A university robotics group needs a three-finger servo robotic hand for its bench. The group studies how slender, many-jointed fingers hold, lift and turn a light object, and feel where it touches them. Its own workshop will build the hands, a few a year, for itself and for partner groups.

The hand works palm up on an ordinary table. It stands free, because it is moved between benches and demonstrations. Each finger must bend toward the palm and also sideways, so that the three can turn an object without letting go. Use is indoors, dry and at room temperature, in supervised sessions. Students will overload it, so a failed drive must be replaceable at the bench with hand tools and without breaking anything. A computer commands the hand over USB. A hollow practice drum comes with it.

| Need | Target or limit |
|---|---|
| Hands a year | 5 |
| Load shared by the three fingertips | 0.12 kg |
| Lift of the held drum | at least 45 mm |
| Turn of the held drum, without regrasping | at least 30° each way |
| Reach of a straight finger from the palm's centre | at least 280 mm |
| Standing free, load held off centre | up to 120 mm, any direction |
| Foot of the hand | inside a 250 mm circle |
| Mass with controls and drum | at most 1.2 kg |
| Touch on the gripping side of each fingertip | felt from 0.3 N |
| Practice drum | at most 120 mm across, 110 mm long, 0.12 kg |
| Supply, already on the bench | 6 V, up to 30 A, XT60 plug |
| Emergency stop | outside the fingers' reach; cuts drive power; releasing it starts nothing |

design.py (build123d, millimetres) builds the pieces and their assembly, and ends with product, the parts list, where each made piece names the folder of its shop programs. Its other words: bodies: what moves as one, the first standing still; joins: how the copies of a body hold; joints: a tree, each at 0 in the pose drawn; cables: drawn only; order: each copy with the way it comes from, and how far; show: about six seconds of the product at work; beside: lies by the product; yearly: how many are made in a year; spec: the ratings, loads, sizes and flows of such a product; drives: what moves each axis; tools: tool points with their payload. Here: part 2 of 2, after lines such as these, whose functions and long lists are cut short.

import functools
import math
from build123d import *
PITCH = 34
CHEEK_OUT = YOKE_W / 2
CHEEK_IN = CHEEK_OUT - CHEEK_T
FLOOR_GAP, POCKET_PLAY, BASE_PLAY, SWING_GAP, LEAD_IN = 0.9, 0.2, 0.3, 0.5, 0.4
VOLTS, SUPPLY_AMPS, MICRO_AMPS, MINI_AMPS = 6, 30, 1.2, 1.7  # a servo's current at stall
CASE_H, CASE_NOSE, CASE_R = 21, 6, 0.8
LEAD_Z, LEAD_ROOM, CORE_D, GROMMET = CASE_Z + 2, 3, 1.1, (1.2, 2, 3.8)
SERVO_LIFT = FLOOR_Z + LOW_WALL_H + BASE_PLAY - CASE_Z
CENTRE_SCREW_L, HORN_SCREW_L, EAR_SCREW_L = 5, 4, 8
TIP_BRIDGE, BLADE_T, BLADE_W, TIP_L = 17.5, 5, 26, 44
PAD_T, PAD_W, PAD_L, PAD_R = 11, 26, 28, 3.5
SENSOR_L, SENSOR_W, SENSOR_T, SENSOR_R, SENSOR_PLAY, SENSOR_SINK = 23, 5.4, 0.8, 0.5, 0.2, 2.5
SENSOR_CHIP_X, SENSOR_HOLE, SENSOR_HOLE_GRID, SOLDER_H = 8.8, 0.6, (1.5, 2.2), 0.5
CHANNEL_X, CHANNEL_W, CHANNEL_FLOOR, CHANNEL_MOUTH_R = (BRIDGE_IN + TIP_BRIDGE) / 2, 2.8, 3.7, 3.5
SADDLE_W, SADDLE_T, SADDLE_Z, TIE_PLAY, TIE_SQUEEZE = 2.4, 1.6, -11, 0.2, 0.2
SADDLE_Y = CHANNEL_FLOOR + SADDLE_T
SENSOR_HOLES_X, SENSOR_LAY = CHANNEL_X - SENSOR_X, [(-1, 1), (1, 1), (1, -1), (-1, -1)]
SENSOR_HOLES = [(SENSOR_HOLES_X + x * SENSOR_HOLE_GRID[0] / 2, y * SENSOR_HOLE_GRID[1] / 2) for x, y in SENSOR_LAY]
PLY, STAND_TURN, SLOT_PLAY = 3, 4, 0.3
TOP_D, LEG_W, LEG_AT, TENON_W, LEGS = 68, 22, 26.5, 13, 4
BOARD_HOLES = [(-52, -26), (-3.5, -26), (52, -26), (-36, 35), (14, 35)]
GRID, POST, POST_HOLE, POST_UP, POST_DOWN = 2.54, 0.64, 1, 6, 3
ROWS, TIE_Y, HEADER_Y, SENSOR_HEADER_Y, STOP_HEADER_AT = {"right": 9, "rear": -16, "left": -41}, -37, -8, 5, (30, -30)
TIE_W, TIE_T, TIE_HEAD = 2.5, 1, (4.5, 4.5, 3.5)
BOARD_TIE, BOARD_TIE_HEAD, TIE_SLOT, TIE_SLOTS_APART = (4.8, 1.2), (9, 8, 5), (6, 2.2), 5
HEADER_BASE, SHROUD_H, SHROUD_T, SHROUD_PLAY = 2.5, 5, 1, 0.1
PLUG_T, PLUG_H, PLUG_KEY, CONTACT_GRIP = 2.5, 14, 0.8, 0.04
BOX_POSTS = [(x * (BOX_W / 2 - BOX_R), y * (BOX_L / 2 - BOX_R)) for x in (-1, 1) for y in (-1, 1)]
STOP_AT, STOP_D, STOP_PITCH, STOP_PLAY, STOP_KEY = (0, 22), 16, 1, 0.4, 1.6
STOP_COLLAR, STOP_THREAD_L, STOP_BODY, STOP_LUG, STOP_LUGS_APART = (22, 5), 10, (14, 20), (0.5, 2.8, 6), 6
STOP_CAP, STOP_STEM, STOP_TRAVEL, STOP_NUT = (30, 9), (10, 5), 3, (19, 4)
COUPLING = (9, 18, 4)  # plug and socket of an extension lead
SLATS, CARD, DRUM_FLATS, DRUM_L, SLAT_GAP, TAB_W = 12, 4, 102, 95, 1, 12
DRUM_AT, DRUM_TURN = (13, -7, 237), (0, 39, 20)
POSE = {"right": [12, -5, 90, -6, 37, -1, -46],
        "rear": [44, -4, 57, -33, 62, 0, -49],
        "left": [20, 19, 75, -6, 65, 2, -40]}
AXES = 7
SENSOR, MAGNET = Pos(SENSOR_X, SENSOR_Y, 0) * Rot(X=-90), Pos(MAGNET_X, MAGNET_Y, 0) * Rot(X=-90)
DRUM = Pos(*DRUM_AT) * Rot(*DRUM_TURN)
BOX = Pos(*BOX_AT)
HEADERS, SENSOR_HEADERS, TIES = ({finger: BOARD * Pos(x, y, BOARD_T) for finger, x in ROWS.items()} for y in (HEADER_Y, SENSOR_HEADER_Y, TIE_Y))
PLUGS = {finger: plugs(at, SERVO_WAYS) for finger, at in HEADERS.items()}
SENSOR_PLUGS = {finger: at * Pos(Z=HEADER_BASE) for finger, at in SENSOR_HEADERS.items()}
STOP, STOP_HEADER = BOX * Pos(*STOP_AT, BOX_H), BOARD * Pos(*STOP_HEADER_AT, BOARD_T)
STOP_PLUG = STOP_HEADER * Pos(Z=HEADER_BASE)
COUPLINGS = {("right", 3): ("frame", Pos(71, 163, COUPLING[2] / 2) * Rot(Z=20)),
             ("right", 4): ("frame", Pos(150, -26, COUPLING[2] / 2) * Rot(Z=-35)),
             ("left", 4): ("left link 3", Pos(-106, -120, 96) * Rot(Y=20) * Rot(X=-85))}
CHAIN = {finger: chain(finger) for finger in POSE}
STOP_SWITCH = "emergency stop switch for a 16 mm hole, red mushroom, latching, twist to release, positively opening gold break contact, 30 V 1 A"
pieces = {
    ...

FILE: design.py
    "Servo board": {"folder": "servo_board", "material": "FR4", "finish": "green plastic"},
    "Header": {"bought": "shrouded pin header, 3 x 7 at 2.54 pitch, 3 A a pin", "material": "PBT-GF30", "finish": "black plastic", "grams": 2},
    "Plug": {"bought": "keyed three-pole plug, 2.54 pitch, 3 A, crimped to its lead", "material": "PBT-GF30", "finish": "black plastic", "grams": 0.4},
    "Sensor header": {"bought": "shrouded four-pole pin header, 2.54 pitch", "material": "PBT-GF30", "finish": "black plastic", "grams": 0.5},
    "Sensor plug": {"bought": "keyed four-pole plug, 2.54 pitch, crimped to its lead", "material": "PBT-GF30", "finish": "black plastic", "grams": 0.5},
    "Stop header": {"bought": "shrouded two-pole pin header, 2.54 pitch", "material": "PBT-GF30", "finish": "black plastic", "grams": 0.3},
    "Stop plug": {"bought": "keyed two-pole plug, 2.54 pitch, crimped to its lead", "material": "PBT-GF30", "finish": "black plastic", "grams": 0.3},
    "Lead coupling": {"bought": "three-pole plug and socket of a servo extension lead, 3 A", "material": "PBT-GF30", "finish": "black plastic", "grams": 1},
    "Supply socket": {"bought": "XT60 supply socket for boards, lying, 30 A", "material": "PA6", "finish": "yellow plastic", "grams": 4},
    "Stop switch": {"bought": STOP_SWITCH, "material": "PA6", "finish": "yellow plastic", "grams": 9, "threads": [{"male": True, "d": STOP_D, "pitch": STOP_PITCH, "from": [0, 0, 0], "to": [0, 0, -STOP_THREAD_L]}]},
    "Stop button": {"bought": STOP_SWITCH, "material": "PA6", "finish": "red plastic", "grams": 5},
    "Stop nut": {"bought": "panel nut M16x1 of the stop switch", "material": "PA6", "finish": "black plastic", "grams": 0.5, "threads": [{"male": False, "d": STOP_D, "pitch": STOP_PITCH, "from": [0, 0, STOP_NUT[1]], "to": [0, 0, 0]}]},
    "Cable tie": {"bought": "releasable cable tie 4.8 x 200, cut short", "material": "PA6", "finish": "black plastic", "grams": 0.6},
    "Tip tie": {"bought": "cable tie 2.5 x 100, cut short", "material": "PA6", "finish": "black plastic", "grams": 0.1},
    "Board screw": {"bought": f"TAPPING 2x{EAR_SCREW_L}"},
    "Cover screw": {"bought": f"TAPPING 2x{EAR_SCREW_L}", "finish": "blackened steel"},
}


def copies(name, first, count=None):
    """Names of count copies from the first; with one number, of that many from 1."""
    return [f"{name}-{k}" for k in (range(first, first + count) if count else range(1, first + 1))]


def put(names, way, travel):
    return {"put": names, "from": way, "travel": travel}


def toward(place, x=0, y=0, z=0):
    """A direction given in the frame of a place."""
    return (place * Pos(x, y, z)).position - place.position


UP, DOWN = (0, 0, 1), (0, 0, -1)
# Each joint's own range; the controller keeps the tentacles off the table, the strip and each other, and the drum within 120 of the palm's centre.
# A horn goes onto its centred servo pointing to the middle of that range, on the nearest tooth and with either short arm forward.
# The servo's own stops then lie 5 degrees or more beyond both limits.
LIMITS = [(-60, 90), (-80, 80), (-80, 95), (-80, 80), (-80, 95), (-80, 80), (-80, 95)]
# Peak is the stall torque, rated a third of it, and speed the speed without load.
# An open, level tentacle asks 0.21 N m of J1 and 0.11 of J3. With the payload at its tip it asks 0.31 and 0.18, and J2, when it lies level, 0.24:
# that is for passing through, and loads are held curled.
MINI_DRIVE, MICRO_DRIVE = {"rated": 0.25, "peak": 0.75, "speed": 250}, {"rated": 0.13, "peak": 0.38, "speed": 460}
PAYLOAD_KG = 0.12  # the drum

bodies, joints, drives, tools = {"frame": []}, [], [], []
joins = [[leg, plate, "glue"] for leg in copies("Leg", LEGS) for plate in ("Base plate-1", "Top disc-1")]
soldered = [*copies("Header", len(ROWS)), *copies("Sensor header", len(ROWS)), "Stop header-1", "Supply socket-1"]
joins += [[part, "Servo board-1", "solder"] for part in soldered]
# A plug is held by its sprung contacts and pulls off by hand
plugged = [[plug, f"Header-{n // AXES + 1}", "press"] for n, plug in enumerate(copies("Plug", AXES * len(PLUGS)))]
plugged += [[plug, header, "press"] for plug, header in zip(copies("Sensor plug", len(ROWS)), copies("Sensor header", len(ROWS)))]
plugged += [["Stop plug-1", "Stop header-1", "press"]]
joins += plugged + [[tie, "Servo board-1", "linked"] for tie in copies("Cable tie", len(ROWS))]
joins += [[slat, end, "glue"] for slat in copies("Drum slat", SLATS) for end in copies("Drum end", 2)]
# The strip comes out of both by hand, when the hand is moved
joins += [["Strip-1", part, "press"] for part in ("Base plate-1", "Box base-1")]
order = [
    {"put": ["Base plate-1"]},
    put(copies("Leg", LEGS), UP, 10),
    {"group": "palm", "steps": [{"put": ["Top disc-1"]}, put(["Hub-1"], UP, 10), put(["Washer-1"], DOWN, 10), put(["Centre bolt-1"], DOWN, 35), put(["Washer-2"], UP, 20), put(["Centre nut-1"], UP, 20)]},
    put(["@palm"], UP, 15),
]
for i, finger in enumerate(CHAIN):
    curl, side = copies("Orange curl link", 2 * i + 1, 2), copies("Orange side link", 2 * i + 1, 2)
    carriers = ["Hub-1", curl[0], side[0], curl[1], side[1], f"Red curl link-{i + 1}", f"Red side link-{i + 1}", f"Fingertip-{i + 1}"]
    pins = [f"Blue pin-{i + 1}", *copies("Orange pin", 4 * i + 1, 4), *copies("Red pin", 2 * i + 1, 2)]
    inner, mountings = "frame", []
    for k, (servo, link) in enumerate(CHAIN[finger]):
        n, outer, name = AXES * i + k + 1, f"{finger} link {k + 1}", f"{finger} J{k + 1}"
        unit = [f"Micro servo {part}-{n - i - 1}" if k else f"Mini servo {part}-{i + 1}" for part in ("case", "output")]
        ear_screws = copies("Ear screw", 2 * n - i - 2, 2) if k else [f"Long ear screw-{i + 1}", f"Ear screw-{2 * n - i - 1}"]
        horn_screws, clip = copies("Horn screw", 2 * n - 1, 2), f"Pivot clip-{n}"
        horn_side = toward(servo, z=1)
        bodies[inner] += [unit[0], *ear_screws]
        bodies[outer] = [carriers[k + 1], unit[1], f"Horn-{n}", f"Centre screw-{n}", *horn_screws, pins[k], clip]
        joins += [[pins[k], carriers[k + 1], "press"], [clip, pins[k], "snap"]]
        joints += [{"name": name, "type": "hinge", "on": inner, "moves": outer, "at": servo.position, "axis": horn_side, "range": [limit - POSE[finger][k] for limit in LIMITS[k]]}]
        drives += [{"joint": name, "by": unit, **(MICRO_DRIVE if k else MINI_DRIVE)}]
        way_in = [horn_side * SERVO_LIFT, toward(servo, y=-20)] if k else [horn_side * LEAD_IN, toward(servo, y=20)]
        fitting = [{"put": unit, "path": way_in}, put(ear_screws, horn_side, 15), put([f"Horn-{n}"], horn_side, 8)]
        order += [{"group": inner, "steps": [{"put": [carriers[k]]}, *fitting]}] if k else fitting
        mountings += [[put([f"@{outer}" if k else f"@{finger}"], toward(link, x=1), 25), put([pins[k]], -horn_side, 10), put([clip], toward(link, y=1), 14),
                       put([*horn_screws, f"Centre screw-{n}"], horn_side, 10)]]
        inner = outer
    pads, sensor, magnet, tip_tie = copies("Pad", 2 * i + 1, 2), f"Touch sensor-{i + 1}", f"Magnet-{i + 1}", f"Tip tie-{i + 1}"
    bodies[inner] += [*pads, sensor, magnet, tip_tie]
    # A pad is stretched over its magnet, and then over the barbs of its rail, which sink into it.
    joins += [[sensor, carriers[-1], "glue"], [tip_tie, carriers[-1], "linked"], [magnet, pads[0], "snap"], *[[pad, carriers[-1], "snap"] for pad in pads]]
    tools += [{"on": pads[0], "at": (link * Pos(TIP_BRIDGE + PAD_L - PAD_R, BLADE_T / 2 + PAD_T, 0)).position, "payload_kg": PAYLOAD_KG / len(CHAIN)}]
    order += [{"group": f"{finger} pad", "steps": [{"put": [pads[0]]}, put([magnet], toward(link, y=-1), 10)]},
              {"group": inner, "steps": [{"put": [carriers[-1]]}, put([sensor], toward(link, y=1), 8), {"put": [tip_tie], "in_place": "tied"},
                                         put([f"@{finger} pad"], toward(link, x=1), 30), put([pads[1]], toward(link, x=1), 30)]}]
    # The tentacle is put together lying on the bench, and goes onto the hub in one piece.
    order += [{"group": finger, "steps": [{"put": [f"@{finger} link 1"]}, *[step for steps in mountings[1:] for step in steps]]}, *mountings[0]]
for name, (body, at) in zip(copies("Lead coupling", len(COUPLINGS)), COUPLINGS.values()):
    bodies[body] += [name]
    order += [put([name], UP, 10)]
order += [
    {"group": "board", "steps": [{"put": ["Servo board-1"]}, put(soldered, UP, 10)]},
    {"group": "cover", "steps": [{"put": ["Box cover-1"]}, put(["Stop switch-1", "Stop button-1"], UP, 30), put(["Stop nut-1"], DOWN, 30)]},
    {"group": "box", "steps": [{"put": ["Box base-1"]}, put(["@board"], UP, 50), put(copies("Board screw", len(BOARD_HOLES)), UP, 15),
                               *[put([plug], UP, 8) for plug, _, _ in plugged], *[{"put": [tie], "in_place": "tied"} for tie in copies("Cable tie", len(ROWS))],
                               put(["@cover"], UP, 50), put(copies("Cover screw", len(BOX_POSTS)), UP, 15)]},
    put(["Strip-1"], UP, 10),
    put(["@box"], UP, 20),
]

bodies["stop button"] = ["Stop button-1"]
joints += [{"name": "stop", "type": "slide", "on": "frame", "moves": "stop button", "at": STOP.position, "axis": DOWN, "range": [0, STOP_TRAVEL], "holds_by": ["Stop switch-1", "Stop button-1"]}]

bodies["drum"] = copies("Drum end", 2) + copies("Drum slat", SLATS)
joints += [{"name": "drum", "type": "turn-slide", "on": "frame", "moves": "drum", "at": (0, 0, DRUM_AT[2]), "axis": UP, "range": {"slide": [0, 60], "turn": [-40, 40]}, "loose": True, "after": {"drum.slide": 60}}]
order += [{"group": "drum", "steps": [{"put": ["Drum end-1"]}, put(["Drum slat-1"], toward(DRUM, x=1), 10), put(["Drum end-2"], toward(DRUM, z=-1), 10),
                                      *[put([f"Drum slat-{k + 1}"], toward(DRUM * Rot(Z=k * 360 / SLATS), x=1), 10) for k in range(1, SLATS)]]},
          put(["@drum"], UP, 80)]

# Rails, all on the servo board:
#   6 V 30 A from the bench supply to the XT60 socket, then for each tentacle a 10 A plug-in fuse and a transistor that the stop latch turns off.
#   5.3 V 0.1 A, through a 0.5 A fuse and a diode ahead of those transistors, for the microcontroller; its USB socket is the link to the computer.
#   3.3 V 15 mA, from a regulator behind that fuse, for the stop latch and the touch sensors.
# Each servo holds its own motor driver and potentiometer, and has no brake. At stall a tentacle draws 1.7 + 6 x 1.2 = 8.9 A, the hand 26.7 A.
# The ways of a tentacle's header feed J1 to J7 by leads of three 0.14 mm2 cores (brown ground, red 6 V, orange pulse through 1 k).
# A lead is 0.5 to 0.9 m long, and loses a third of a volt at most at stall.
# Each way has a resettable fuse that holds the rated current and trips on a lasting stall or a chafed lead: it holds 0.5 A and trips at 1 A, at J1 0.75 and 1.5.
# The four cores of the touch sensor, the last lead in each list, go to the sensor header: I2C data and clock from a bus switch, ground and 3.3 V.
# Two cores join the stop button to its header. It clears a latch that cuts the servo rails, and the microcontroller sees this and ends its pulses.
# Letting the button out starts nothing: that takes a start command from the computer, and the servos then get their pulses one after the other.
# The leads hang free in loops and run back over the table
# Each lead is at least 100 longer than the way from that tie to its servo or sensor in the farthest pose that the joints allow.
# What is spare of it lies on the table by the box, where the leads of each tentacle make one loose bight
LOOPS = {
    "right": [[(47, -24, 40), (44, -44, 24), (44, -66, 7), (30, -68, 5), (34, -34, 5), (42, 10, 5), (48, 70, 4), (51, 160, 2)],
              [(80, -18, 50), (76, -40, 30), (85, -62, 8), (101, -50, 3), (96, 0, 5), (66, 70, 2), (56, 160, 2)],
              [(116, -36, 44), (132, -12, 24), (126, 36, 3), (84, 84, 2), (61, 156, 2)],
              [(132, -30, 86), (112, 10, 50), (98, 70, 14), "coupling"],
              [(144, -60, 122), (152, -58, 76), (136, -56, 24), "coupling", (172, 40, 2), (130, 128, 2), (92, 178, 2)],
              [(123, -34, 158), (119, -8, 98), (118, 24, 34), (108, 80, 2), (86, 160, 2)],
              [(102, -32, 182), (116, -18, 146), (130, -8, 90), (138, 10, 30), (140, 56, 2), (120, 122, 2), (88, 172, 2)],
              [(92, -14, 164), (108, -10, 124), (124, 0, 66), (130, 22, 16), (126, 64, 2), (108, 124, 2), (86, 166, 2)]],
    "rear": [[(-22, 46, 46), (-32, 58, 22), (-44, 100, 4), (-42, 160, 2), (-16, 198, 2)],
             [(-30, 80, 62), (-38, 100, 28), (-32, 136, 4), (2, 180, 2)],
             [(-28, 112, 72), (-30, 126, 32), (-16, 152, 4), (8, 180, 2)],
             [(-34, 128, 112), (-26, 140, 62), (-8, 152, 16), (14, 180, 2)],
             [(4, 152, 150), (12, 156, 90), (16, 158, 26), (20, 182, 2)],
             [(-4, 112, 196), (-18, 140, 170), (-6, 156, 96), (20, 152, 26), (27, 182, 2)],
             [(56, 92, 216), (66, 120, 176), (52, 132, 84), (36, 148, 18), (33, 184, 2)],
             [(-4, 72, 184), (-26, 88, 150), (-46, 104, 84), (-48, 128, 20), (-32, 166, 2), (-8, 192, 2)]],
    "left": [[(-38, -30, 42), (-46, -18, 22), (-58, -10, 6), (-72, 6, 5), (-62, 50, 5), (-54, 110, 2), (-50, 170, 2)],
             [(-62, -56, 46), (-74, -36, 22), (-92, -46, 3), (-106, -34, 4), (-90, 10, 5), (-68, 64, 2), (-59, 120, 2), (-54, 170, 2)],
             [(-88, -66, 46), (-96, -52, 14), (-114, -34, 2), (-108, 10, 5), (-74, 68, 2), (-64, 124, 2), (-58, 170, 2)],
             [(-88, -108, 92), (-100, -104, 52), (-96, -64, 18), (-98, -4, 6), (-82, 72, 2), (-69, 128, 2), (-62, 170, 2)],
             [(-104, -115, 124), "coupling", (-114, -108, 62), (-116, -76, 20), (-118, -10, 2), (-90, 76, 2), (-74, 130, 2), (-66, 170, 2)],
             [(-80, -102, 156), (-84, -113, 116), (-88, -108, 70), (-90, -62, 16), (-86, -4, 6), (-78, 72, 4), (-79, 132, 2), (-70, 170, 2)],
             [(-72, -80, 186), (-74, -98, 152), (-77, -108, 110), (-92, -102, 62), (-102, -64, 12), (-114, -12, 2), (-104, 70, 2), (-84, 134, 2), (-74, 170, 2)],
             [(-52, -54, 150), (-60, -30, 112), (-72, -4, 62), (-84, 24, 16), (-94, 70, 4), (-89, 136, 2), (-78, 170, 2)]],
}
BIGHTS = {"right": [(66, 214), (104, 256), (140, 292), (136, 326), (110, 312), (92, 288), (62, 282)],
          "rear": [(10, 212), (-40, 230), (-68, 250), (-44, 268), (0, 272)],
          "left": [(-72, 208), (-88, 260), (-100, 314), (-82, 336), (-62, 314), (-48, 290), (-24, 284)]}
CORES = {"servo": ["brown rubber", "red rubber", "orange rubber"], "sensor": ["white rubber", "orange rubber", "brown rubber", "red rubber"]}
NEAR_LINK, TAIL, ARCH_Y, ARCH_UP, ARCH_STEP = 40, 30, 15, 7, 1.3
# Points and headings in the joint frame: a servo's lead stays inside the swing of the next yoke, the sensor's passes outside the pivot cheek.
EXIT_R, TIED_Y = 3.6, SADDLE_Y + CORE_D - TIE_SQUEEZE / 2
SERVO_EXIT = [*[(Vector(CASE_NOSE + GROMMET[0], EXIT_R, LEAD_Z) + Vector(0, -EXIT_R).rotate(Axis.Z, turn), Vector(1, 0).rotate(Axis.Z, turn)) for turn in (0, 30, 60, 90, 115)],
              ((2, 11.3, LEAD_Z), (-6, 1, 0)), ((-9, 15, LEAD_Z), (-1, 1, 0))]
SENSOR_EXIT = [((CHANNEL_X, TIED_Y, SADDLE_Z + TIE_W / 2), (0, 0, -1)), ((CHANNEL_X, TIED_Y, -CHEEK_IN), (0, 0, -1)), ((8, TIED_Y, -CHEEK_OUT - 4), (-8, -1, -1)), ((-2, 2, -CHEEK_OUT - 5), (-6, -3, -1))]


def course(finger, way, at, start):
    """Steps along the middle of a lead, up to the arch over its plug: body, point, heading and, where it lies flat, the way across it. And the far end of its coupling."""
    path = [(f"{finger} link {way}" if way else "frame", (at * Pos(*p)).position, toward(at, *d).normalized(), None) for p, d in start]
    layer = (way + (0.5 if way < AXES else 1)) * CORE_D
    tie = TIES[finger] * Pos(Z=layer)
    bearer, coupling = COUPLINGS.get((finger, way), ("frame", Pos()))
    ends = [(coupling * Pos(Y=end * COUPLING[1] / 2)).position for end in (-1, 1)]
    bight = [Vector(*spot, layer) for spot in BIGHTS[finger]]
    loop = [point for spot in LOOPS[finger][way] for point in (ends if spot == "coupling" else [Vector(spot)])] + bight
    held = [tie * Pos(Y=-TAIL), tie * Pos(Y=BOARD_TIE_HEAD[1] / 2), TIES[finger] * Pos(0, ARCH_Y, HEADER_BASE + PLUG_H + ARCH_UP + way * ARCH_STEP)]
    for before, point, after in zip([path[-1][1], *loop], loop, [*loop[1:], held[0].position]):
        gap, k = min(((point - (place * Pos(X=PITCH / 2)).position).length, k) for k, (_, place) in enumerate(CHAIN[finger][:way])) if way else (NEAR_LINK, 0)
        along = (point - before).normalized() + (after - point).normalized()
        if point in ends:
            path += [(bearer, point, toward(coupling, y=1), toward(coupling, x=1))]
        elif point.Z <= 2 * PLY or point in bight:
            along = Vector(along.X, along.Y).normalized()
            path += [("frame", point, along, along.cross(Vector(UP)))]
        else:
            path += [(f"{finger} link {k + 1}" if gap < NEAR_LINK else "frame", point, along.normalized(), None)]
    return path + [("frame", place.position, toward(tie, y=1), toward(tie, x=1)) for place in held], ends[1]


def lead(finger, way):
    """The cores of one lead, from a servo or the touch sensor to its plug; at a coupling they end, and those of the extension begin."""
    servo, link = CHAIN[finger][min(way, AXES - 1)]
    plug = [*PLUGS[finger], SENSOR_PLUGS[finger]][way] * Pos(Z=PLUG_H)
    if way < AXES:
        side = 1 if way % 2 else -1
        path, joint = course(finger, way, servo, [[(x, side * y, z) for x, y, z in step] for step in SERVO_EXIT])
        across = toward(servo, z=1)
    else:
        path, joint = course(finger, way, link, SENSOR_EXIT)
        across = toward(link, x=1)
    sides = []
    for _, _, along, flat in path:
        across = flat * math.copysign(1, flat.dot(across)) if flat else across - along * across.dot(along)
        sides += [across := across.normalized()]
    if way < AXES:
        flip = math.copysign(1, across.dot(toward(plug, x=1)))
        cores = [(finish, flip * pole, 0, []) for pole, finish in enumerate(CORES["servo"], -1)]
    else:
        cores = []
        for (x, near), hole, finish in zip(SENSOR_LAY, SENSOR_HOLES, CORES["sensor"]):
            lying = link * SENSOR * Pos(hole[0], 0, -CORE_D / 2 if near > 0 else SENSOR_T + SOLDER_H + CORE_D / 2)
            cores += [(finish, x / 2, -near / 2, [[f"{finger} link {AXES}", (lying * Pos(Y=y)).position, toward(lying, y=1)] for y in (hole[1], SENSOR_W / 2)])]
    cut, stretches = next((n for n, step in enumerate(path) if step[1] == joint), 0), []
    for n, (finish, aside, above, soldered) in enumerate(cores):
        run = [[body, point + (side * aside + side.cross(along) * above) * CORE_D, along] for (body, point, along, _), side in zip(path, sides)]
        run = [*soldered, *run, ["frame", (plug * Pos(X=GRID * (n - (len(cores) - 1) / 2))).position, DOWN]]
        stretches += [{"d": CORE_D, "finish": finish, "through": stretch} for stretch in (run[:cut], run[cut:]) if stretch]
    return stretches


cables = [core for finger in CHAIN for way in range(AXES + 1) for core in lead(finger, way)]
# The stop button's lead has a loop, so that the cover can be lifted before it is unplugged.
for pole in (-0.5, 0.5):
    lug = STOP * Pos(STOP_LUG[0] / 2, pole * STOP_LUGS_APART, -STOP_BODY[1] - STOP_LUG[2] / 2)
    slack = [((40, 24 + 4 * pole, 28), (1, 0, 0)), ((54 + 4 * pole, 0, 32), (0, -1, 0)), ((STOP_HEADER_AT[0] + 10, STOP_HEADER_AT[1] + 6 - 3 * pole, 37 - 2 * pole), (-1, -0.6, 0))]
    cables += [{"d": CORE_D, "finish": "yellow rubber", "through": [["frame", lug.position, (1, 0, 0)], *[["frame", (BOX * Pos(*at)).position, way] for at, way in slack],
                                                                   ["frame", (STOP_PLUG * Pos(pole * GRID, 0, PLUG_H)).position, DOWN]]}]

# At work the hand lifts the drum, turns it one way and the other, and lowers it again.
# At a friction of 0.5, about half of what silicone has on card, the pads carry its 1.2 N with 0.3 to 0.7 N each, and no joint needs more than 0.12 N m.
# These forces change the field at a touch sensor by 0.3 mT or more, over ten times its noise.
# Each grasp: the drum's lift and turn, then J1 to J7 of the right, rear and left tentacle.
GRASPS = {
    "rest": (0, 0, *POSE.values()),
    "low": (18, 0, [24, -5, 80, -4, 30, -1, -41], [53, -4, 47, -30, 56, 0, -43], [29, 19, 69, -10, 55, 1, -35]),
    "middle": (36, 0, [37, -5, 69, -3, 22, -1, -36], [62, -4, 37, -25, 47, 0, -35], [39, 17, 62, -13, 44, -1, -28]),
    "high": (52, 0, [50, -6, 55, 0, 16, -1, -29], [72, -4, 27, -21, 37, -1, -27], [48, 15, 54, -14, 34, -2, -23]),
    "cw 1": (36, -12, [39, -16, 67, -7, 21, 6, -34], [67, -13, 34, -24, 46, 7, -31], [40, 10, 65, -19, 40, 5, -27]),
    "cw 2": (34, -24, [41, -26, 64, -10, 21, 13, -30], [72, -20, 32, -22, 44, 14, -26], [40, 2, 67, -25, 35, 14, -25]),
    "cw 3": (30, -36, [44, -37, 61, -12, 22, 18, -27], [77, -26, 31, -20, 43, 22, -24], [43, -7, 68, -32, 31, 24, -22]),
    "ccw 1": (36, 12, [37, 4, 69, 3, 22, -8, -36], [60, 6, 37, -27, 50, -6, -39], [39, 25, 60, -7, 47, -7, -27]),
    "ccw 2": (34, 24, [37, 14, 70, 9, 21, -17, -36], [59, 18, 36, -31, 55, -12, -42], [40, 35, 56, -3, 50, -12, -25]),
    "ccw 3": (30, 36, [38, 25, 69, 15, 20, -24, -33], [59, 31, 34, -35, 60, -18, -44], [41, 45, 52, 1, 54, -15, -21]),
}
WORK = ["low", "middle", "high", "middle", "cw 1", "cw 2", "cw 3", "cw 2", "cw 1", "middle", "ccw 1", "ccw 2", "ccw 3", "ccw 2", "ccw 1", "middle", "low", "rest"]
show = [{"move": {"drum.slide": lift, "drum.turn": turn, **{f"{finger} J{k + 1}": angles[k] - POSE[finger][k] for finger, angles in zip(POSE, grasp) for k in range(AXES)}},
         "seconds": 0.35, "steady": True} for lift, turn, *grasp in map(GRASPS.get, WORK)]

product = {
    "name": "Three-tentacle servo hand", "yearly": 5, "pieces": pieces, "bodies": bodies, "joins": joins, "joints": joints,
    "drives": drives, "tools": tools, "cables": cables, "order": order, "show": show,
    "beside": ["Box base-1"],
    "spec": {"grams": 880, "volts": VOLTS, "watts": 160},
}
